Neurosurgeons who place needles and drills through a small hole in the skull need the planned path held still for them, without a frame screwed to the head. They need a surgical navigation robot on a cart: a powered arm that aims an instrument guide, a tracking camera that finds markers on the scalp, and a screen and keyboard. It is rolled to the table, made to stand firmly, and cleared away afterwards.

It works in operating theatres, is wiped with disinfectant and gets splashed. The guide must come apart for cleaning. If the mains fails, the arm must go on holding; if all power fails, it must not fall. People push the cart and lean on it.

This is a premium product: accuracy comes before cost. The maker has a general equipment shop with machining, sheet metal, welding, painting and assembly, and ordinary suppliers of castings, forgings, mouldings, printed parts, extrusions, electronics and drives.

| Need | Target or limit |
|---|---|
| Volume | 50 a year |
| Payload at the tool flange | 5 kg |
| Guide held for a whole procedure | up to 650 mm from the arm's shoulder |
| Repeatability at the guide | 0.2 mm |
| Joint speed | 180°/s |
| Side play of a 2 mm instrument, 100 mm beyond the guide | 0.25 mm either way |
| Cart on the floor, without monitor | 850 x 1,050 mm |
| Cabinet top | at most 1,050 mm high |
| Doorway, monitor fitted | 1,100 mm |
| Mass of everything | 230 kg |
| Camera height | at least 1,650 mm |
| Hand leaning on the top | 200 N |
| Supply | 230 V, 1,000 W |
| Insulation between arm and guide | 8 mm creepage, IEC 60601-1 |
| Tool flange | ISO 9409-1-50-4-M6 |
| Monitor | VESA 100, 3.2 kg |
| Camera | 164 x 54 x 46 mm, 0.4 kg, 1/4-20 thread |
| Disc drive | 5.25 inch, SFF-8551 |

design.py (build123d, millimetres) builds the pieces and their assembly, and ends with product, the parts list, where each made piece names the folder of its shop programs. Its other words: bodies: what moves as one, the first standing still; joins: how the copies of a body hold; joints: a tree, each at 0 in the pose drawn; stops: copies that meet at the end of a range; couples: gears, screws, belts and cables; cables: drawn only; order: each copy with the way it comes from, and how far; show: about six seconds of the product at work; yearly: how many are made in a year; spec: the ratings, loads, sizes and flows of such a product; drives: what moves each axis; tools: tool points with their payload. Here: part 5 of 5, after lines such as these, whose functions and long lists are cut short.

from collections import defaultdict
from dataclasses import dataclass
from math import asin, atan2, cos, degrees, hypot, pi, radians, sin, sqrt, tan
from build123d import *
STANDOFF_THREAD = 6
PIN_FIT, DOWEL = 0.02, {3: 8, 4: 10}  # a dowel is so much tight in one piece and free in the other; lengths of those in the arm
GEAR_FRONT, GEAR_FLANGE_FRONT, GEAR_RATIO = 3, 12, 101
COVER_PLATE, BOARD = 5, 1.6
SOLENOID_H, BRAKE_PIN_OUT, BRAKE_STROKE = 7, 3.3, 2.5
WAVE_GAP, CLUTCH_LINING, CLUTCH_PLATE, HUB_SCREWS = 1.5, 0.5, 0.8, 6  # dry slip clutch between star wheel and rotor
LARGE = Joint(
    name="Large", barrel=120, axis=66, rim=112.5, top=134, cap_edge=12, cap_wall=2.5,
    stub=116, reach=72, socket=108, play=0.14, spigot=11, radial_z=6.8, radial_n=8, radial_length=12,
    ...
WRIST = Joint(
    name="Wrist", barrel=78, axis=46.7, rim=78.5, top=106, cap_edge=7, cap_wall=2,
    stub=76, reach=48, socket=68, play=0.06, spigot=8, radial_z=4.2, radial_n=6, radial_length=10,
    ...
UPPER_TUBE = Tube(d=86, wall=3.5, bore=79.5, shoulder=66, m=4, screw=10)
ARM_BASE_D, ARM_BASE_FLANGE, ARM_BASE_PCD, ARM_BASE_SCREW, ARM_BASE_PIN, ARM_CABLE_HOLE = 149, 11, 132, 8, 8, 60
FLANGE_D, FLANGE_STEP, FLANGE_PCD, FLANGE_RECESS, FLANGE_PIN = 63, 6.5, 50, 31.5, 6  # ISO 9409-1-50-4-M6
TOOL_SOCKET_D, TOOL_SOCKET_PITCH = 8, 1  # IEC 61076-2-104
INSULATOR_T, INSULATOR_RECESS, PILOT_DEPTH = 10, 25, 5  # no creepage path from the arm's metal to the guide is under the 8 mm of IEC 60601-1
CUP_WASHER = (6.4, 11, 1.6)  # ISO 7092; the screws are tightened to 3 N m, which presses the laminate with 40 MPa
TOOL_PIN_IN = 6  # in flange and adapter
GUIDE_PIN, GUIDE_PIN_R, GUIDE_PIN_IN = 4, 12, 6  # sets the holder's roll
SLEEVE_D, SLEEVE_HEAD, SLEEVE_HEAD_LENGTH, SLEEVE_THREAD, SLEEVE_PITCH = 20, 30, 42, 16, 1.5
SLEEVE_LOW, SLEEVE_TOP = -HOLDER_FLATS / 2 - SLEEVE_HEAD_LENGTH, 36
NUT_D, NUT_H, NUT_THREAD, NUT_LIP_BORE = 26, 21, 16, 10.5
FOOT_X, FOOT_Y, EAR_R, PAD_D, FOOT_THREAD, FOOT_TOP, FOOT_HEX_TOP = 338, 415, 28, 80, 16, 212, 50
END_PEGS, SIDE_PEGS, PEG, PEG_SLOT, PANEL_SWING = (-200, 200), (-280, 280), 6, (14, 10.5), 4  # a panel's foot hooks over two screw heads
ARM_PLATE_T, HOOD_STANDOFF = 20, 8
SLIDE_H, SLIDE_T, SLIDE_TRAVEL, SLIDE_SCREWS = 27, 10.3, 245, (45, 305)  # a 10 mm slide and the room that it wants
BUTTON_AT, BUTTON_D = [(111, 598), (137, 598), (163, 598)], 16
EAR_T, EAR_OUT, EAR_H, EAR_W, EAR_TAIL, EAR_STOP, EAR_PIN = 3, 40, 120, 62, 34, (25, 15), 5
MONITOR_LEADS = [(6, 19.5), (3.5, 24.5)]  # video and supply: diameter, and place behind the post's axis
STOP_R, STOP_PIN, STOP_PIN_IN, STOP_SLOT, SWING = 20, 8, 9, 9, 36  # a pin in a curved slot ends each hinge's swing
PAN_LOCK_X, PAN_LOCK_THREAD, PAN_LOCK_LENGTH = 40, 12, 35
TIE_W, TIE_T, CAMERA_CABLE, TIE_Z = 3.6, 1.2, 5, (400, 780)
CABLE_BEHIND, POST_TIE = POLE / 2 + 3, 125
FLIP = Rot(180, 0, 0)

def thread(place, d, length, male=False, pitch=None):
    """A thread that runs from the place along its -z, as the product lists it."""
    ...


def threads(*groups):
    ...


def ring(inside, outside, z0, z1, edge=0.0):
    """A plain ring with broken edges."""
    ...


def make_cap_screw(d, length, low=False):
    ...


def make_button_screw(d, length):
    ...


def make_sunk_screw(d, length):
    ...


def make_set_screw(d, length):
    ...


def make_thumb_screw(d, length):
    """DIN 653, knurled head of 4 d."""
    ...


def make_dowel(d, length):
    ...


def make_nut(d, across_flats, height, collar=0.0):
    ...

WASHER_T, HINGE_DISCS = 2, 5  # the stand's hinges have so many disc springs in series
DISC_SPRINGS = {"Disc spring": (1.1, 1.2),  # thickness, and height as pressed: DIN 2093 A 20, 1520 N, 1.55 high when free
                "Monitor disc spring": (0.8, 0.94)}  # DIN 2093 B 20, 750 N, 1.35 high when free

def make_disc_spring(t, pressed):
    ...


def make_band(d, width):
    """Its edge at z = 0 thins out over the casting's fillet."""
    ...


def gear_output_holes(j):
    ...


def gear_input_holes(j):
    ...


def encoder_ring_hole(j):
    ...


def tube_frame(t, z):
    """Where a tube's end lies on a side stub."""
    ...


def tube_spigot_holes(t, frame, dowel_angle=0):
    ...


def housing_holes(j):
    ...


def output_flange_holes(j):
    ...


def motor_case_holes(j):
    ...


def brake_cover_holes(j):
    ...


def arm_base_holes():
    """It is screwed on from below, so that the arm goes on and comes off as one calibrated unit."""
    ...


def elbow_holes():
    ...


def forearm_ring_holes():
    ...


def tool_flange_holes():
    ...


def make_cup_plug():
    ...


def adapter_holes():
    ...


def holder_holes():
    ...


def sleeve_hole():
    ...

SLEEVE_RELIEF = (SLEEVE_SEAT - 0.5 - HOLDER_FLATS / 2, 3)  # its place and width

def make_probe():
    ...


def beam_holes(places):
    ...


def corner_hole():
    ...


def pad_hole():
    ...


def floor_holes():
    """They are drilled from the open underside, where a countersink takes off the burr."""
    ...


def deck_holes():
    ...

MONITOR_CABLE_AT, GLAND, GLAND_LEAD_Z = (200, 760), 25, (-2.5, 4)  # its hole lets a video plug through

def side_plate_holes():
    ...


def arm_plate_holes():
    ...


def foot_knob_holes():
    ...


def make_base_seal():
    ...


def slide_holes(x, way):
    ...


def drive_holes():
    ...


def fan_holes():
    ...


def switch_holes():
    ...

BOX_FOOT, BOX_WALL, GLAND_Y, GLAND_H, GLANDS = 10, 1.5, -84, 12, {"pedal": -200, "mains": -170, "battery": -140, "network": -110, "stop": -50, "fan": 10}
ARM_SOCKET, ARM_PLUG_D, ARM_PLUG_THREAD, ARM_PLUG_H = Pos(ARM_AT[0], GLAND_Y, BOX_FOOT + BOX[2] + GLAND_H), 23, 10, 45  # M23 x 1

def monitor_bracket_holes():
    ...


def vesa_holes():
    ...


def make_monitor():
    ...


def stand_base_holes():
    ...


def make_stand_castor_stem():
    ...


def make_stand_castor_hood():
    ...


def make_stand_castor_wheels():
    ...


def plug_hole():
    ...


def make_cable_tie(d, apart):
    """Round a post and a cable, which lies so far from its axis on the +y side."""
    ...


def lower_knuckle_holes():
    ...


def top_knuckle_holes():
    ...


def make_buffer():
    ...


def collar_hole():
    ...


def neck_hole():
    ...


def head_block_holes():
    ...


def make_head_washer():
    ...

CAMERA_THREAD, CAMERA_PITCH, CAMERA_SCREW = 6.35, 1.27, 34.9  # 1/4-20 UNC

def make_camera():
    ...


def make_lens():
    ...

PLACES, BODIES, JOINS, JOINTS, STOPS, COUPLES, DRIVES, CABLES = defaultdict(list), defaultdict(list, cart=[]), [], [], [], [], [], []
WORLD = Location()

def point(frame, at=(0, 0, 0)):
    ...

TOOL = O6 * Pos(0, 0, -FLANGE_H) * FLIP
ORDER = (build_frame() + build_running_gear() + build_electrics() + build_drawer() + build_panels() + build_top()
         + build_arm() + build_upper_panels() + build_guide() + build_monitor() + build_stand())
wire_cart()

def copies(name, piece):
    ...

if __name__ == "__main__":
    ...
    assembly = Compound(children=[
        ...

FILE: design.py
        *copies("Wrist band", make_band(WRIST.stub, WRIST.band)),  # Wrist band
        *copies("Arm base pin", make_dowel(ARM_BASE_PIN, 20)),  # Arm base pin
        *copies("Base seal", make_base_seal()),  # Base seal
        *copies("Dowel 3x8", make_dowel(3, DOWEL[3])),  # Dowel 3x8
        *copies("Dowel 4x10", make_dowel(4, DOWEL[4])),  # Dowel 4x10
        *copies("Tool pin", make_dowel(FLANGE_PIN, INSULATOR_T + 2 * TOOL_PIN_IN)),  # Tool pin
        *copies("Small washer M6", ring(*CUP_WASHER[:2], 0, CUP_WASHER[2])),  # Small washer M6
        *copies("Cup plug", make_cup_plug()),  # Cup plug
        *copies("Guide pin", make_dowel(GUIDE_PIN, 10)),  # Guide pin
        *copies("Probe", make_probe()),  # Probe
        *copies("Monitor tie", make_cable_tie(*MONITOR_LEADS[1])),  # Monitor tie
        *copies("Monitor", make_monitor()),  # Monitor
        *copies("Swivel stop pin", make_dowel(STOP_PIN, 20)),  # Swivel stop pin
        *copies("Washer M10", ring(10.5, 20, 0, WASHER_T)),  # Washer M10
        *copies("Disc spring", make_disc_spring(*DISC_SPRINGS["Disc spring"])),  # Disc spring
        *copies("Monitor disc spring", make_disc_spring(*DISC_SPRINGS["Monitor disc spring"])),  # Monitor disc spring
        *copies("Lock nut M10", make_nut(10, 16, 8.4, 3)),  # Lock nut M10
        *copies("Tilt stop pin", make_dowel(EAR_PIN, 22)),  # Tilt stop pin
        *copies("Stand castor stem", make_stand_castor_stem()),  # Stand castor stem
        *copies("Stand castor hood", make_stand_castor_hood()),  # Stand castor hood
        *copies("Stand castor wheels", make_stand_castor_wheels()),  # Stand castor wheels
        *copies("Stop pin", make_dowel(STOP_PIN, 30)),  # Stop pin
        *copies("Buffer", make_buffer()),  # Buffer
        *copies("Camera", make_camera()),  # Camera
        *copies("Lens", make_lens()),  # Lens
        *copies("Head washer", make_head_washer()),  # Head washer
        *copies("Camera screw", make_thumb_screw(CAMERA_THREAD, CAMERA_SCREW)),  # Camera screw
        *copies("Cable tie", make_cable_tie(CAMERA_CABLE, CABLE_BEHIND)),  # Cable tie
        *copies("Button screw M3x6", make_button_screw(3, 6)),  # Button screw M3x6
        *copies("Button screw M3x30", make_button_screw(3, 30)),  # Button screw M3x30
        *copies("Button screw M4x6", make_button_screw(4, 6)),  # Button screw M4x6
        *copies("Button screw M4x8", make_button_screw(4, 8)),  # Button screw M4x8
        *copies("Button screw M4x10", make_button_screw(4, 10)),  # Button screw M4x10
        *copies("Button screw M5x8", make_button_screw(5, 8)),  # Button screw M5x8
        *copies("Button screw M5x12", make_button_screw(5, 12)),  # Button screw M5x12
        *copies("Button screw M6x8", make_button_screw(6, 8)),  # Button screw M6x8
        *copies("Button screw M6x10", make_button_screw(6, 10)),  # Button screw M6x10
        *copies("Cap screw M2p5x6", make_cap_screw(2.5, 6)),  # Cap screw M2p5x6
        *copies("Cap screw M2p5x12", make_cap_screw(2.5, 12)),  # Cap screw M2p5x12
        *copies("Cap screw M2p5x16", make_cap_screw(2.5, 16)),  # Cap screw M2p5x16
        *copies("Cap screw M3x6", make_cap_screw(3, 6)),  # Cap screw M3x6
        *copies("Cap screw M3x8", make_cap_screw(3, 8)),  # Cap screw M3x8
        *copies("Cap screw M3x12", make_cap_screw(3, 12)),  # Cap screw M3x12
        *copies("Cap screw M3x16", make_cap_screw(3, 16)),  # Cap screw M3x16
        *copies("Cap screw M3x20", make_cap_screw(3, 20)),  # Cap screw M3x20
        *copies("Cap screw M4x10", make_cap_screw(4, 10)),  # Cap screw M4x10
        *copies("Cap screw M4x20", make_cap_screw(4, 20)),  # Cap screw M4x20
        *copies("Cap screw M6x16", make_cap_screw(6, 16)),  # Cap screw M6x16
        *copies("Cap screw M6x20", make_cap_screw(6, 20)),  # Cap screw M6x20
        *copies("Cap screw M6x30", make_cap_screw(6, 30)),  # Cap screw M6x30
        *copies("Cap screw M8x20", make_cap_screw(8, 20)),  # Cap screw M8x20
        *copies("Cap screw M8x30", make_cap_screw(8, 30)),  # Cap screw M8x30
        *copies("Cap screw M8x100", make_cap_screw(8, 100)),  # Cap screw M8x100
        *copies("Cap screw M10x40", make_cap_screw(10, 40)),  # Cap screw M10x40
        *copies("Set screw M2x3", make_set_screw(2, 3)),  # Set screw M2x3
        *copies("Set screw M5x6", make_set_screw(5, 6)),  # Set screw M5x6
        *copies("Set screw M6x6", make_set_screw(6, 6)),  # Set screw M6x6
        *copies("Set screw M6x8", make_set_screw(6, 8)),  # Set screw M6x8
        *copies("Sunk screw M3x8", make_sunk_screw(3, 8)),  # Sunk screw M3x8
        *copies("Sunk screw M3x10", make_sunk_screw(3, 10)),  # Sunk screw M3x10
        *copies("Sunk screw M4x10", make_sunk_screw(4, 10)),  # Sunk screw M4x10
        *copies("Sunk screw M4x12", make_sunk_screw(4, 12)),  # Sunk screw M4x12
        *copies("Sunk screw M10x60", make_sunk_screw(10, 60)),  # Sunk screw M10x60
        *copies("Thumb screw M5x12", make_thumb_screw(5, 12)),  # Thumb screw M5x12
        *copies("Thumb screw M5x16", make_thumb_screw(5, 16)),  # Thumb screw M5x16
        *copies("Thumb screw M5x35", make_thumb_screw(5, PAN_LOCK_LENGTH)),  # Thumb screw M5x35
        *copies("Thumb screw M6x16", make_thumb_screw(6, 16)),  # Thumb screw M6x16
        *copies("Thumb screw M6x20", make_thumb_screw(6, 20)),  # Thumb screw M6x20
    ])

STEEL, SHEET_STEEL, ZINC_SHEET, STAINLESS, TURNING_STAINLESS = "mild steel S235", "steel DC01", "galvanised steel DX51D", "stainless steel 304", "stainless steel 303"
ALUMINIUM, HARD_ALUMINIUM, CAST_ALUMINIUM = "aluminium 6061-T6", "aluminium 7075-T6", "aluminium A356"
CREAM, WHITE, BLUE, CAP_BLUE, BLACK, LACQUER = "#e4e1d3 paint", "#f1efe8 paint", "#8fb0d6 paint", "#9fc0dc paint", "#1c1c1e paint", "#c9c9c6 paint"
FRAME_GREY, JOINT_GREY, ELBOW_GREY, KNUCKLE_GREY, BRIGHT, BRIGHT_STEEL = "#9a9a98 paint", "#6e6c6b paint", "#8d8886 paint", "#77797c paint", "aluminium", "stainless steel"
GEAR_NAME = {j: f"hat-type strain wave reducer with crossed roller bearing, size {j.gear_size}, {GEAR_RATIO} to 1, {j.rated} N m" for j in (LARGE, WRIST)}
MOTOR_NAME = {LARGE: "frameless torque motor 85 x 13, bore 53, 1.4 N m, 48 V 12 A, wound for 3100 rpm",
              WRIST: "frameless torque motor 50 x 8, bore 28, 0.25 N m, 48 V 2.1 A, wound for 3100 rpm"}
WAVE_NAME = {j: f"wave spring washer for a {j.rotor_bearing[0]} mm shaft, {j.wave[1]} thick, {j.wave[3]} N" for j in (LARGE, WRIST)}
FLEXIBLE = {"flexible": True}
SOLENOID_NAME = {j: f"pull solenoid {j.solenoid[0]} mm with hardened {j.solenoid[2]} mm pin and return spring of {newtons} N, 48 V for 50 ms to pull, 12 V 1.5 W to hold, stroke {BRAKE_STROKE}"
                 for j, newtons in ((LARGE, 1), (WRIST, 0.6))}
LINING_NAME = {j: f"dry friction facing {2 * j.star[0]:g} x {j.rotor_bearing[0] + 0.5} x {CLUTCH_LINING}, resin-bonded, friction 0.35 to 0.45 on steel" for j in (LARGE, WRIST)}
RING_NAME = {j: f"nonius magnet ring {j.ring_d}, {j.pole_pairs} and {j.pole_pairs - 1} pole pairs, on a hub, bore {j.tube}" for j in (LARGE, WRIST)}
CASTOR, STAND_CASTOR = "swivel castor 63, plate 60 x 60, 100 kg", "twin-wheel castor 60 with brake, stem M10 x 15, 50 kg"
FOOT, SLIDE = "levelling foot M16 x 200, swivelling pad 80", "ball bearing slide 27 x 350, travel 245, with hold-in detent"
CONTROLLER = "robot control box for building in, 230 V 750 W, with a 48 V 600 W and a 12 V supply, braking chopper, processor, safety board and locking door"
MAIN_SWITCH, SHOULDER_STRIP = "rotary cam switch 16 A, 2 positions 0-1, 3-pole, plate 48 x 48", "self-adhesive closed-cell foam strip 7 x 5, 1150 long"
STOP_BUTTON, TRACKER = "emergency stop button 22 mm, 40 mm head, twist release, 2 NC, 24 V 3 A", "stereo tracking camera 12 V 3 W"


def made(folder, material, finish, screwed=()):
    return {"folder": folder, "material": material, "finish": finish, **({"threads": screwed} if screwed else {})}


def bought(name, finish=None, material=None, grams=None, screwed=()):
    return {"bought": name, **({"finish": finish, "material": material, "grams": grams} if finish else {}), **({"threads": screwed} if screwed else {})}


def standoff_threads(d, length):
    return [thread(WORLD, d, STANDOFF_THREAD, True), thread(Pos(0, 0, length), d, STANDOFF_THREAD)]


product = {
    "name": "Neurosurgical navigation robot",
    "yearly": 50,
    "pieces": {
        "Shelf": made("shelf", STEEL, FRAME_GREY),
        "Floor plate": made("floor_plate", STEEL, FRAME_GREY, threads(*floor_holes())),
        "Side beam": made("side_beam", STEEL, FRAME_GREY, threads(beam_holes(SIDE_PEGS))),
        "Cross beam": made("cross_beam", STEEL, FRAME_GREY, threads(beam_holes(END_PEGS))),
        "Corner block": made("corner_block", STEEL, FRAME_GREY, threads(corner_hole())),
        "Short post": made("short_post", STEEL, FRAME_GREY),
        "Tall post": made("tall_post", STEEL, FRAME_GREY),
        "Deck": made("deck", STEEL, FRAME_GREY, threads(*deck_holes())),
        "Post pad": made("post_pad", STEEL, FRAME_GREY, threads(pad_hole())),
        "Side plate": made("side_plate", STEEL, FRAME_GREY, threads(*side_plate_holes())),
        "Hoop": made("hoop", STEEL, FRAME_GREY),
        "Foot knob": made("foot_knob", TURNING_STAINLESS, BRIGHT_STEEL, threads(*foot_knob_holes())),
        "Drive bracket": made("drive_bracket", ZINC_SHEET, "zinc steel"),
        "Drawer": made("drawer", SHEET_STEEL, BLUE),
        "Drawer tunnel": made("drawer_tunnel", SHEET_STEEL, BLACK),
        "Front panel": made("front_panel", SHEET_STEEL, CREAM),
        "Left panel": made("left_panel", SHEET_STEEL, BLUE),
        "Right panel": made("right_panel", SHEET_STEEL, BLUE),
        "Rear panel": made("rear_panel", SHEET_STEEL, CREAM),
        "Service door": made("service_door", SHEET_STEEL, CREAM),
        "Top cover": made("top_cover", "ABS V0", WHITE),
        "Arm plate": made("arm_plate", ALUMINIUM, BRIGHT, threads(*arm_plate_holes())),
        "Left upper panel": made("left_upper_panel", SHEET_STEEL, BLUE),
        "Rosette": made("rosette", STAINLESS, BRIGHT_STEEL),
        "Handle": made("handle", STAINLESS, BRIGHT_STEEL),
        "Right upper panel": made("right_upper_panel", SHEET_STEEL, BLUE),
        "Tool flange": made("tool_flange", ALUMINIUM, BRIGHT, threads(*tool_flange_holes())),
        "Large motor case": made("large_motor_case", ALUMINIUM, BRIGHT, threads(*motor_case_holes(LARGE))),
        "Large brake cover": made("large_brake_cover", ALUMINIUM, BRIGHT, threads(*brake_cover_holes(LARGE))),
        "Large rotor hub": made("large_rotor_hub", HARD_ALUMINIUM, BRIGHT),
        "Large star wheel": made("large_star_wheel", "spring steel", "steel"),
        "Large clutch plate": made("large_clutch_plate", "spring steel", "steel"),
        "Large output flange": made("large_output_flange", HARD_ALUMINIUM, BRIGHT, threads(*output_flange_holes(LARGE))),
        "Large cable tube": made("large_cable_tube", STAINLESS, BRIGHT_STEEL),
        "Large driver board": made("large_driver_board", "FR4", "green plastic"),
        "Base housing": made("base_housing", CAST_ALUMINIUM, JOINT_GREY, threads(*housing_holes(LARGE))),
        "Large gasket": made("large_gasket", "rubber EPDM", "black rubber"),
        "Large cap": made("large_cap", "PA12", CAP_BLUE),
        "Arm housing": made("arm_housing", CAST_ALUMINIUM, JOINT_GREY, threads(*housing_holes(LARGE), *tube_spigot_holes(UPPER_TUBE, tube_frame(UPPER_TUBE, LARGE.axis)))),
        "Upper arm tube": made("upper_arm_tube", ALUMINIUM, BRIGHT),
        "Elbow": made("elbow", CAST_ALUMINIUM, ELBOW_GREY, threads(*elbow_holes())),
        "Forearm tube": made("forearm_tube", ALUMINIUM, BRIGHT),
        "Forearm ring": made("forearm_ring", ALUMINIUM, BRIGHT, threads(*forearm_ring_holes())),
        "Wrist motor case": made("wrist_motor_case", ALUMINIUM, BRIGHT, threads(*motor_case_holes(WRIST))),
        "Wrist brake cover": made("wrist_brake_cover", ALUMINIUM, BRIGHT, threads(*brake_cover_holes(WRIST))),
        "Wrist rotor hub": made("wrist_rotor_hub", HARD_ALUMINIUM, BRIGHT),
        "Wrist star wheel": made("wrist_star_wheel", "spring steel", "steel"),
        "Wrist clutch plate": made("wrist_clutch_plate", "spring steel", "steel"),
        "Wrist output flange": made("wrist_output_flange", HARD_ALUMINIUM, BRIGHT, threads(*output_flange_holes(WRIST))),
        "Wrist cable tube": made("wrist_cable_tube", STAINLESS, BRIGHT_STEEL),
        "Wrist driver board": made("wrist_driver_board", "FR4", "green plastic"),
        "Wrist housing": made("wrist_housing", CAST_ALUMINIUM, JOINT_GREY, threads(*housing_holes(WRIST))),
        "Wrist gasket": made("wrist_gasket", "rubber EPDM", "black rubber"),
        "Wrist cap": made("wrist_cap", "PA12", CAP_BLUE),
        "Arm base": made("arm_base", ALUMINIUM, JOINT_GREY, threads(*arm_base_holes())),
        "Guide sleeve": made("guide_sleeve", TURNING_STAINLESS, BRIGHT_STEEL, threads(sleeve_hole()) + [thread(Pos(0, 0, SLEEVE_TOP), SLEEVE_THREAD, SLEEVE_TOP - sum(SLEEVE_RELIEF), True, SLEEVE_PITCH)]),
        "Guide bush": made("guide_bush", "stainless steel 420", BRIGHT_STEEL),
        "Tool adapter": made("tool_adapter", ALUMINIUM, BRIGHT, threads(*adapter_holes())),
        "Guide holder": made("guide_holder", ALUMINIUM, BRIGHT, threads(*holder_holes())),
        "Guide nut": made("guide_nut", TURNING_STAINLESS, BRIGHT_STEEL, [thread(FLIP, SLEEVE_THREAD, NUT_THREAD, pitch=SLEEVE_PITCH)]),
        "Monitor post": made("monitor_post", STEEL, BLACK),
        "Monitor tongue": made("monitor_tongue", STEEL, BLACK),
        "Stop collar": made("stop_collar", STEEL, BLACK),
        "Monitor ear": made("monitor_ear", SHEET_STEEL, BLACK),
        "Monitor bracket": made("monitor_bracket", ALUMINIUM, BLACK, threads(*monitor_bracket_holes())),
        "Friction washer": made("friction_washer", "phenolic laminate", "brown plastic"),
        "Stand base": made("stand_base", "cast iron", WHITE, threads(*stand_base_holes())),
        "Post plug": made("post_plug", STEEL, WHITE, threads(plug_hole())),
        "Lower post": made("lower_post", STEEL, WHITE),
        "Lower knuckle": made("lower_knuckle", ALUMINIUM, KNUCKLE_GREY, threads(*lower_knuckle_holes())),
        "Stand eye": made("stand_eye", STEEL, WHITE),
        "Eye plug": made("eye_plug", STEEL, WHITE),
        "Upper post": made("upper_post", STEEL, WHITE),
        "Friction lining": made("friction_lining", "phenolic laminate", "brown plastic"),
        "Lower knuckle cover": made("knuckle_cover", ALUMINIUM, KNUCKLE_GREY),
        "Top knuckle": made("top_knuckle", ALUMINIUM, WHITE, threads(*top_knuckle_holes())),
        "Boom": made("boom", STEEL, WHITE),
        "Boom collar": made("boom_collar", STEEL, WHITE, threads(collar_hole())),
        "Top knuckle cover": made("knuckle_cover", ALUMINIUM, WHITE),
        "Neck": made("neck", ALUMINIUM, BLACK, threads(neck_hole())),
        "Head block": made("head_block", ALUMINIUM, BLACK, threads(*head_block_holes())),
        "Tool insulator": made("tool_insulator", "phenolic laminate", LACQUER),
        "Insulating bush": made("insulating_bush", "phenolic laminate", LACQUER),
        "Drawer surround": made("drawer_surround", "ABS V0", WHITE),
        "Clinch nut": bought("CLINCH M4"),
        "Castor plate": bought(CASTOR, "zinc steel", "steel", 110),
        "Castor fork": bought(CASTOR, "zinc steel", "steel", 130),
        "Castor wheel": bought(CASTOR, "dark grey plastic", "PA6", 75),
        "Levelling foot": bought(FOOT, "stainless steel", "stainless steel", 345, [thread(Pos(0, 0, FOOT_TOP), FOOT_THREAD, FOOT_TOP - FOOT_HEX_TOP, True)]),
        "Foot pad": bought(FOOT, "black plastic", "PA6-GF30", 100),
        "Disc drive": bought("DVD drive, 5.25 inch, 12 V 20 W", "black plastic", "steel", 650, threads(drive_holes())),
        "Control box": bought(CONTROLLER, "light grey paint", "steel", 15000, [thread(ARM_SOCKET, ARM_PLUG_D, GLAND_H, True, 1)]),
        "Arm plug": bought("circular plug M23, 6 pins, 48 V 20 A", "nickel", "brass", 90, [thread(WORLD, ARM_PLUG_D, ARM_PLUG_THREAD, pitch=1)]),
        "DIN rail": bought("DIN rail 35 x 7.5, 170 long", "zinc steel", "steel", 60),
        "Terminal blocks": bought("row of 14 terminal blocks 230 V 16 A, with end clamps", "grey plastic", "PA6", 200),
        "Transformer": bought("medical isolation transformer 230 V 1000 VA with thermal fuse and 10 ohm inrush limiter", "black plastic", "copper", 9000),
        "Lock nut M8": bought("ISO7040 M8"),
        "Battery supply": bought("on-line uninterruptible power supply 230 V 1000 VA 1000 W, with remote switch, alarm contact and USB", "black paint", "steel", 12000),
        "Computer": bought("medical computer 230 V 150 W", "dark grey paint", "steel", 6000),
        "Earth stud": bought("STUD M5x12"),
        "Earth lock washer": bought("toothed lock washer DIN 6797 A 5.3", "zinc steel", "spring steel", 0.2),
        "Earth lug": bought("ring terminal M5, 2.5 mm2", "tin", "copper", 1.5),
        "Earth nut": bought("ISO4032 M5"),
        "Slide rail": bought(SLIDE, "zinc steel", "steel", 150, threads(slide_holes(0, -1))),
        "Slide runner": bought(SLIDE, "zinc steel", "steel", 113, threads(slide_holes(SLIDE_T, 1))),
        "Keyboard": bought("wireless keyboard with touch pad", "black plastic", "ABS", 450),
        "USB socket": bought("snap-in USB A panel socket 5 V", "black plastic", "ABS", 12),
        "Push button": bought("panel push button 16 mm, 24 V 2 A, nickel-plated", "nickel", "brass", 14, [thread(WORLD, BUTTON_D, 14, True, 1)]),
        "Start button": bought("panel push button 16 mm, 24 V 2 A, black", "black plastic", "brass", 14, [thread(WORLD, BUTTON_D, 14, True, 1)]),
        "Panel nut": bought("panel nut M16 x 1", "nickel", "brass", 3, [thread(Pos(0, 0, 3), BUTTON_D, 3, pitch=1)]),
        "Fan": bought("fan 92 x 25, 12 V 2 W", "black plastic", "PBT", 90, threads(fan_holes())),
        "Mains inlet": bought("IEC 60320 C14 inlet with cord lock, two fuses T 6.3 A and switch, 250 V 10 A", "black plastic", "PA6", 40),
        "Main switch plate": bought(MAIN_SWITCH, "grey plastic", "ABS", 9),
        "Main switch body": bought(MAIN_SWITCH, "black plastic", "PA6", 75, threads(switch_holes())),
        "Main switch knob": bought(MAIN_SWITCH, "black plastic", "PA6", 8),
        "Deck seal": bought("self-adhesive closed-cell foam strip 4 x 3, 2750 long", "grey rubber", "foam", 5),
        "Left shoulder seal": bought(SHOULDER_STRIP, "light grey rubber", "foam", 6),
        "Right shoulder seal": bought(SHOULDER_STRIP, "light grey rubber", "foam", 6),
        "Weld stud": bought("weld stud M5 x 16, ISO 13918 PT, steel 4.8, copper plated", "copper", STEEL, 2.1, [thread(Pos(0, 0, 16), 5, 14, True)]),
        "Flange nut M5": bought("serrated flange nut M5, class 8, zinc plated, DIN 6923", "zinc steel", "steel", 2.1, [thread(Pos(0, 0, 5), 5, 5)]),
        "Nut M3": bought("ISO4032 M3"),
        "Camera socket": bought("circular connector 16 mm, 8 pins, 12 V 2 A, with its plug", "nickel", "brass", 35, [thread(WORLD, BUTTON_D, 16, True, 1)]),
        "Pedal socket": bought("circular connector 16 mm, 4 pins, 24 V 2 A, with its cap", "nickel", "brass", 22, [thread(WORLD, BUTTON_D, 16, True, 1)]),
        "Stop button gasket": bought("rubber washer 22.2 x 30 x 1", "black rubber", "rubber EPDM", 0.4),
        "Stop button body": bought(STOP_BUTTON, "yellow plastic", "PA6", 14, [thread(WORLD, 22, 13, True, 1.5)]),
        "Stop button head": bought(STOP_BUTTON, "red plastic", "PA6", 15),
        "Stop button nut": bought("panel nut M22 x 1.5", "black plastic", "PA6", 2, [thread(Pos(0, 0, 6), 22, 6, pitch=1.5)]),
        "Stop button contacts": bought(STOP_BUTTON, "grey plastic", "PA6", 28),
        "Cover standoff": bought("hexagon standoff M4 x 8, male-female", "zinc steel", "steel", 3, standoff_threads(4, HOOD_STANDOFF)),
        "Sealing washer": bought("rubber washer 4.2 x 11 x 1", "light grey rubber", "rubber EPDM", 0.1),
        "Cable gland": bought("split cable gland M25 x 1.5 for leads of 6 and 3.5 mm", "black plastic", "PA6", 18, [thread(WORLD, GLAND, 12, True, 1.5)]),
        "Gland nut": bought("split lock nut M25 x 1.5", "black plastic", "PA6", 3, [thread(Pos(0, 0, 6), GLAND, 6, pitch=1.5)]),
        "Tool supply": bought("step-down converter module 48 V to 24 V 1 A, short-circuit proof", "black plastic", "epoxy", 5),
        "Tool socket": bought("panel socket M8 x 1, 8 pins, 24 V 0.6 A", "nickel", "brass", 6, [thread(WORLD, TOOL_SOCKET_D, 9, True, TOOL_SOCKET_PITCH)]),
        "Large gear housing": bought(GEAR_NAME[LARGE], "steel", "steel", 1378),
        "Large gear output": bought(GEAR_NAME[LARGE], "steel", "steel", 420, threads(*gear_output_holes(LARGE))),
        "Large gear rollers": bought(GEAR_NAME[LARGE], "steel", "steel", 50),
        "Large gear input": bought(GEAR_NAME[LARGE], "steel", "steel", 200, threads(gear_input_holes(LARGE))),
        "Large rotor bearing outer": bought("thin section ball bearing 6810, 50 x 65 x 7, sealed", "steel", "steel", 35),
        "Large rotor bearing inner": bought("thin section ball bearing 6810, 50 x 65 x 7, sealed", "steel", "steel", 17),
        "Large stator": bought(MOTOR_NAME[LARGE], "steel", "steel", 164),
        "Large windings": bought(MOTOR_NAME[LARGE], "copper", "copper", 168),
        "Large lead bush": bought("insulating bush for a 9 mm hole", "black rubber", "silicone", 0.2),
        "Large tube bearing outer": bought("BEARING 6804"),
        "Large tube bearing inner": bought("BEARING 6804"),
        "Large brake solenoid": bought(SOLENOID_NAME[LARGE], "zinc steel", "steel", 7, [thread(WORLD, LARGE.solenoid[1], COVER_PLATE, True)]),
        "Large brake pin": bought(SOLENOID_NAME[LARGE], "steel", "steel", 1.7),
        "Large clutch lining": bought(LINING_NAME[LARGE], "brown plastic", "phenolic laminate", 0.5),
        "Encoder reader": bought("reflective encoder read head 5 V, 5 mm body with fixing lug", "black plastic", "PBT", 1),
        "Large rotor": bought(MOTOR_NAME[LARGE], "blackened steel", "steel", 100),
        "Large wave spring": bought(WAVE_NAME[LARGE], "steel", "spring steel", 1.7) | FLEXIBLE,
        "Low head screw M3x40": bought("low head cap screw DIN 7984 M3 x 40", "blackened steel", "steel", 2.4, [thread(WORLD, 3, 40, True)]),
        "Large encoder disc": bought("reflective code disc 64, bore 23", "chrome", "aluminium", 1.5),
        "Large seal": bought("rotary lip seal without spring 108 x 116 x 3, greased", "black rubber", "rubber NBR", 2.8),
        "Encoder chip": bought("off-axis absolute magnetic encoder chip iC-MU, DFN-16 5 x 5", "black plastic", "epoxy", 0.1),
        "Large encoder ring": bought(RING_NAME[LARGE], "blackened steel", "steel", 32, threads(encoder_ring_hole(LARGE))),
        "Large standoff": bought("hexagon standoff M3 x 12, male-female", "brass", "brass", 2, standoff_threads(LARGE.small_m, LARGE.standoff)),
        "Large band": bought("flat sealing band 116", "black rubber", "rubber EPDM", 6),
        "Upper arm band": bought("flat sealing band 86", "black rubber", "rubber EPDM", 5),
        "Forearm band": bought("flat sealing band 75", "black rubber", "rubber EPDM", 4),
        "Wrist gear housing": bought(GEAR_NAME[WRIST], "steel", "steel", 469),
        "Wrist gear output": bought(GEAR_NAME[WRIST], "steel", "steel", 142, threads(*gear_output_holes(WRIST))),
        "Wrist gear rollers": bought(GEAR_NAME[WRIST], "steel", "steel", 14),
        "Wrist gear input": bought(GEAR_NAME[WRIST], "steel", "steel", 70, threads(gear_input_holes(WRIST))),
        "Wrist rotor bearing outer": bought("BEARING 6805"),
        "Wrist rotor bearing inner": bought("BEARING 6805"),
        "Wrist stator": bought(MOTOR_NAME[WRIST], "steel", "steel", 40),
        "Wrist windings": bought(MOTOR_NAME[WRIST], "copper", "copper", 43),
        "Wrist lead bush": bought("insulating bush for a 6.6 mm hole", "black rubber", "silicone", 0.2),
        "Wrist tube bearing outer": bought("BEARING 6801"),
        "Wrist tube bearing inner": bought("BEARING 6801"),
        "Wrist brake solenoid": bought(SOLENOID_NAME[WRIST], "zinc steel", "steel", 4, [thread(WORLD, WRIST.solenoid[1], COVER_PLATE, True)]),
        "Wrist brake pin": bought(SOLENOID_NAME[WRIST], "steel", "steel", 1.2),
        "Wrist clutch lining": bought(LINING_NAME[WRIST], "brown plastic", "phenolic laminate", 0.2),
        "Wrist rotor": bought(MOTOR_NAME[WRIST], "blackened steel", "steel", 25),
        "Wrist wave spring": bought(WAVE_NAME[WRIST], "steel", "spring steel", 0.35) | FLEXIBLE,
        "Wrist encoder disc": bought("reflective code disc 34, bore 15", "chrome", "aluminium", 0.4),
        "Wrist seal": bought("rotary lip seal without spring 67 x 75 x 3, greased", "black rubber", "rubber NBR", 1.8),
        "Wrist encoder ring": bought(RING_NAME[WRIST], "blackened steel", "steel", 10, threads(encoder_ring_hole(WRIST))),
        "Wrist standoff": bought("hexagon standoff M2.5 x 8, male-female", "brass", "brass", 1, standoff_threads(WRIST.small_m, WRIST.standoff)),
        "Wrist band": bought("flat sealing band 76", "black rubber", "rubber EPDM", 3),
        "Arm base pin": bought("ISO2338 8x20"),
        "Base seal": bought("self-adhesive closed-cell foam ring 149 x 159 x 11", "grey rubber", "foam", 3),
        "Dowel 3x8": bought("ISO2338 3x8"),
        "Dowel 4x10": bought("ISO2338 4x10"),
        "Tool pin": bought("insulating dowel pin 6 x 22, zirconia", "white plastic", "ceramic", 3.7),
        "Small washer M6": bought("small plain washer 6.4 x 11 x 1.6, A2, ISO 7092", "stainless steel", "stainless steel", 0.8),
        "Cup plug": bought("silicone blanking plug for an 11.2 mm hole", "light grey rubber", "silicone", 0.7),
        "Guide pin": bought("dowel pin ISO 2338 4 x 10, stainless", "stainless steel", "stainless steel", 1),
        "Probe": bought("stereotactic probe 2 x 225", "stainless steel", "stainless steel", 9),
        "Monitor tie": bought("cable tie 3.6 x 140, nylon, 180 N", "black plastic", "PA6", 0.7) | FLEXIBLE,
        "Monitor": bought("monitor 19.5 inch, 12 V 25 W, VESA 100", "black plastic", "ABS", 3200, threads(vesa_holes())),
        "Swivel stop pin": bought("ISO2338 8x20"),
        "Washer M10": bought("ISO7089 M10"),
        "Disc spring": bought("disc spring DIN 2093 A 20", "blackened steel", "spring steel", 2),
        "Monitor disc spring": bought("disc spring DIN 2093 B 20", "blackened steel", "spring steel", 1.5),
        "Lock nut M10": bought("ISO7040 M10"),
        "Tilt stop pin": bought("ISO2338 5x22"),
        "Stand castor stem": bought(STAND_CASTOR, "zinc steel", "steel", 25, [thread(Pos(0, 0, 15), 10, 15, True)]),
        "Stand castor hood": bought(STAND_CASTOR, "dark grey plastic", "PA6", 44),
        "Stand castor wheels": bought(STAND_CASTOR, "black plastic", "PA6", 56),
        "Stop pin": bought("ISO2338 8x30"),
        "Buffer": bought("rubber buffer 20 x 16, M6 stud", "black rubber", "rubber NR", 8, [thread(WORLD, 6, 8, True)]),
        "Camera": bought(TRACKER, "#f1efe8 plastic", "aluminium", 400, [thread(FLIP, CAMERA_THREAD, 10, pitch=CAMERA_PITCH)]),
        "Lens": bought(TRACKER, "clear", "glass", 2),
        "Head washer": bought("fibre washer 6.6 x 16 x 1", "black plastic", "phenolic laminate", 0.2),
        "Camera screw": bought("knurled tripod screw 1/4-20 x 1 3/8", "blackened steel", "steel", 28, [thread(WORLD, CAMERA_THREAD, CAMERA_SCREW, True, CAMERA_PITCH)]),
        "Cable tie": bought("cable tie 3.6 x 140, nylon, 180 N", "white plastic", "PA6", 0.7) | FLEXIBLE,
        "Button screw M3x6": bought("ISO7380 M3x6"),
        "Button screw M3x30": bought("ISO7380 M3x30"),
        "Button screw M4x6": bought("ISO7380 M4x6"),
        "Button screw M4x8": bought("ISO7380 M4x8"),
        "Button screw M4x10": bought("ISO7380 M4x10"),
        "Button screw M5x8": bought("ISO7380 M5x8"),
        "Button screw M5x12": bought("ISO7380 M5x12"),
        "Button screw M6x8": bought("ISO7380 M6x8"),
        "Button screw M6x10": bought("ISO7380 M6x10"),
        "Cap screw M2p5x6": bought("ISO4762 M2.5x6"),
        "Cap screw M2p5x12": bought("ISO4762 M2.5x12"),
        "Cap screw M2p5x16": bought("ISO4762 M2.5x16"),
        "Cap screw M3x6": bought("ISO4762 M3x6"),
        "Cap screw M3x8": bought("ISO4762 M3x8"),
        "Cap screw M3x12": bought("ISO4762 M3x12"),
        "Cap screw M3x16": bought("ISO4762 M3x16"),
        "Cap screw M3x20": bought("ISO4762 M3x20"),
        "Cap screw M4x10": bought("ISO4762 M4x10"),
        "Cap screw M4x20": bought("ISO4762 M4x20"),
        "Cap screw M6x16": bought("ISO4762 M6x16"),
        "Cap screw M6x20": bought("ISO4762 M6x20"),
        "Cap screw M6x30": bought("ISO4762 M6x30"),
        "Cap screw M8x20": bought("ISO4762 M8x20"),
        "Cap screw M8x30": bought("ISO4762 M8x30"),
        "Cap screw M8x100": bought("ISO4762 M8x100"),
        "Cap screw M10x40": bought("ISO4762 M10x40"),
        "Set screw M2x3": bought("ISO4026 M2x3"),
        "Set screw M5x6": bought("ISO4026 M5x6"),
        "Set screw M6x6": bought("ISO4026 M6x6"),
        "Set screw M6x8": bought("ISO4026 M6x8"),
        "Sunk screw M3x8": bought("ISO10642 M3x8"),
        "Sunk screw M3x10": bought("ISO10642 M3x10"),
        "Sunk screw M4x10": bought("ISO10642 M4x10"),
        "Sunk screw M4x12": bought("ISO10642 M4x12"),
        "Sunk screw M10x60": bought("ISO10642 M10x60"),
        "Thumb screw M5x12": bought("knurled thumb screw DIN 653 M5 x 12, stainless, blackened", "blackened steel", "stainless steel", 14, [thread(WORLD, 5, 12, True)]),
        "Thumb screw M5x16": bought("knurled thumb screw DIN 653 M5 x 16, stainless, blackened", "blackened steel", "stainless steel", 14, [thread(WORLD, 5, 16, True)]),
        "Thumb screw M5x35": bought("knurled thumb screw DIN 653 M5 x 35", "blackened steel", "steel", 17, [thread(WORLD, 5, PAN_LOCK_LENGTH, True)]),
        "Thumb screw M6x16": bought("knurled thumb screw DIN 653 M6 x 16", "blackened steel", "steel", 25, [thread(WORLD, 6, 16, True)]),
        "Thumb screw M6x20": bought("knurled thumb screw DIN 653 M6 x 20", "blackened steel", "steel", 25, [thread(WORLD, 6, 20, True)]),
    },
    "bodies": dict(BODIES),
    "joins": JOINS,
    "joints": JOINTS,
    "stops": STOPS,
    "couples": COUPLES,
    "drives": DRIVES,
    # Stretched level, the shoulder bears 77 N m with the guide and 122 with 5 kg: under its peak, over its rating. So the controller holds
    #   a pose for long only where the guide is within 0.75 m of the shoulder.
    "tools": [{"on": "Tool flange-1", "at": point(TOOL), "payload_kg": 5}],
    # 230 V, 4.4 A: switched inlet with cord lock and two fuses T 6.3 A > isolation transformer > terminal rail > battery supply > main switch >
    #   control box and computer. Two poles of the main switch break both live cores, and the third stops the battery supply's inverter: at 0
    #   nothing behind it is live and the battery keeps its charge. The earth cores go past the switch unbroken.
    #   When the mains fails the drives go on holding. The battery supply's alarm contact tells the safety board, and its USB lead the computer,
    #   which warns the surgeon; the guide is driven clear of the patient, and the computer shuts down before the battery is flat.
    #   Earth wires go from the inlet to the rail and to studs in deck and rear panel, from the deck to the arm plate, from the rear panel to its
    #   door, and from the rail's earth terminals to a stud in each of the other lower panels and the left door. The guide is insulated from the arm.
    # 48 V, 12.5 A, limited by the supply itself: control box, through two contactors > arm plug > loom (2 x 0.5 mm2 a pole, and RS-485 pair) >
    #   the three large boards, one after another. From the elbow's board, through its fuse T 5 A and J7 > loom (2 x 0.25 mm2) > the three wrist boards.
    #   The large boards are alike, so J7 stays empty in base and shoulder.
    #   The controller holds the box to 700 W, and lower while the battery recharges. So it slows a move that would take more than 550 W,
    #   and rated torque and full speed are had in one large joint at a time.
    #   What the motors give back goes into the braking chopper, on the arm's side of the contactors: 52 V, 4.7 ohm, 100 W, and 575 W at peak.
    #   The loom is six loose fine-stranded PTFE cores with one contact each, which are clicked into their plugs after threading.
    #   On each board: motor at J3 (bridge; phase current 17 A at most in the large joints, 3.4 A in the wrists), brake solenoid at J4
    #   (48 V, 0.5 A), motor encoder at J5 (5 V); the output encoder's chip sits under the board.
    #   To free a brake, the motor lifts the star wheel off the pin, and the coil has the full 48 V for 50 ms; then it is chopped to a mean of 12 V.
    #   An amplifier reads each phase's shunt at its pads, and a TVS array guards the RS-485 pair at each of its two plugs.
    # 24 V, 0.6 A: the loom ends at a step-down module in the tool flange, which feeds the tool socket.
    # 12 V, 8 A: control box > processor, safety board and fan. The stop button's two contacts go to the safety board: the drives slow the arm,
    #   the brake pins fall in, each rotor is laid against its pin, and after half a second at most the contactors drop. The pedal socket goes
    #   to the safety board too: near the patient the arm moves only while the surgeon's foot switch is held.
    #   The guide's roll and stand-off are free, so the controller chooses them to leave shoulder and elbow just short of their pins on the path.
    # 12 V and 5 V, 6 A: computer > monitor, disc drive, USB sockets, the three buttons and the camera. Ethernet links it to the control box.
    "cables": CABLES,
    "order": ORDER,
    "show": [
        {"move": {"drawer": SLIDE_TRAVEL, "probe": 110, "base": 25, "shoulder": -15, "elbow": -25, "wrist 1": -40}, "seconds": 1.5},
        {"move": {"base": -45, "shoulder": 25, "elbow": -45, "wrist 1": -20, "wrist 2": 40, "wrist 3": 35}, "seconds": 2},
        {"move": {"probe": 0}, "seconds": 1},
        {"move": {"drawer": 0, "base": 0, "shoulder": 0, "elbow": 0, "wrist 1": 0, "wrist 2": 0, "wrist 3": 0}, "seconds": 1.5},
    ],
    # The arm weighs 18.4 kg; cart with monitor and guide (163 kg) and stand (32.4 kg) are estimates
    "spec": {"grams": 214400, "volts": 230, "watts": 1000, "mates": [["Tool flange-1", "PCD 50"], ["Monitor-1", "VESA 100"]]},
}
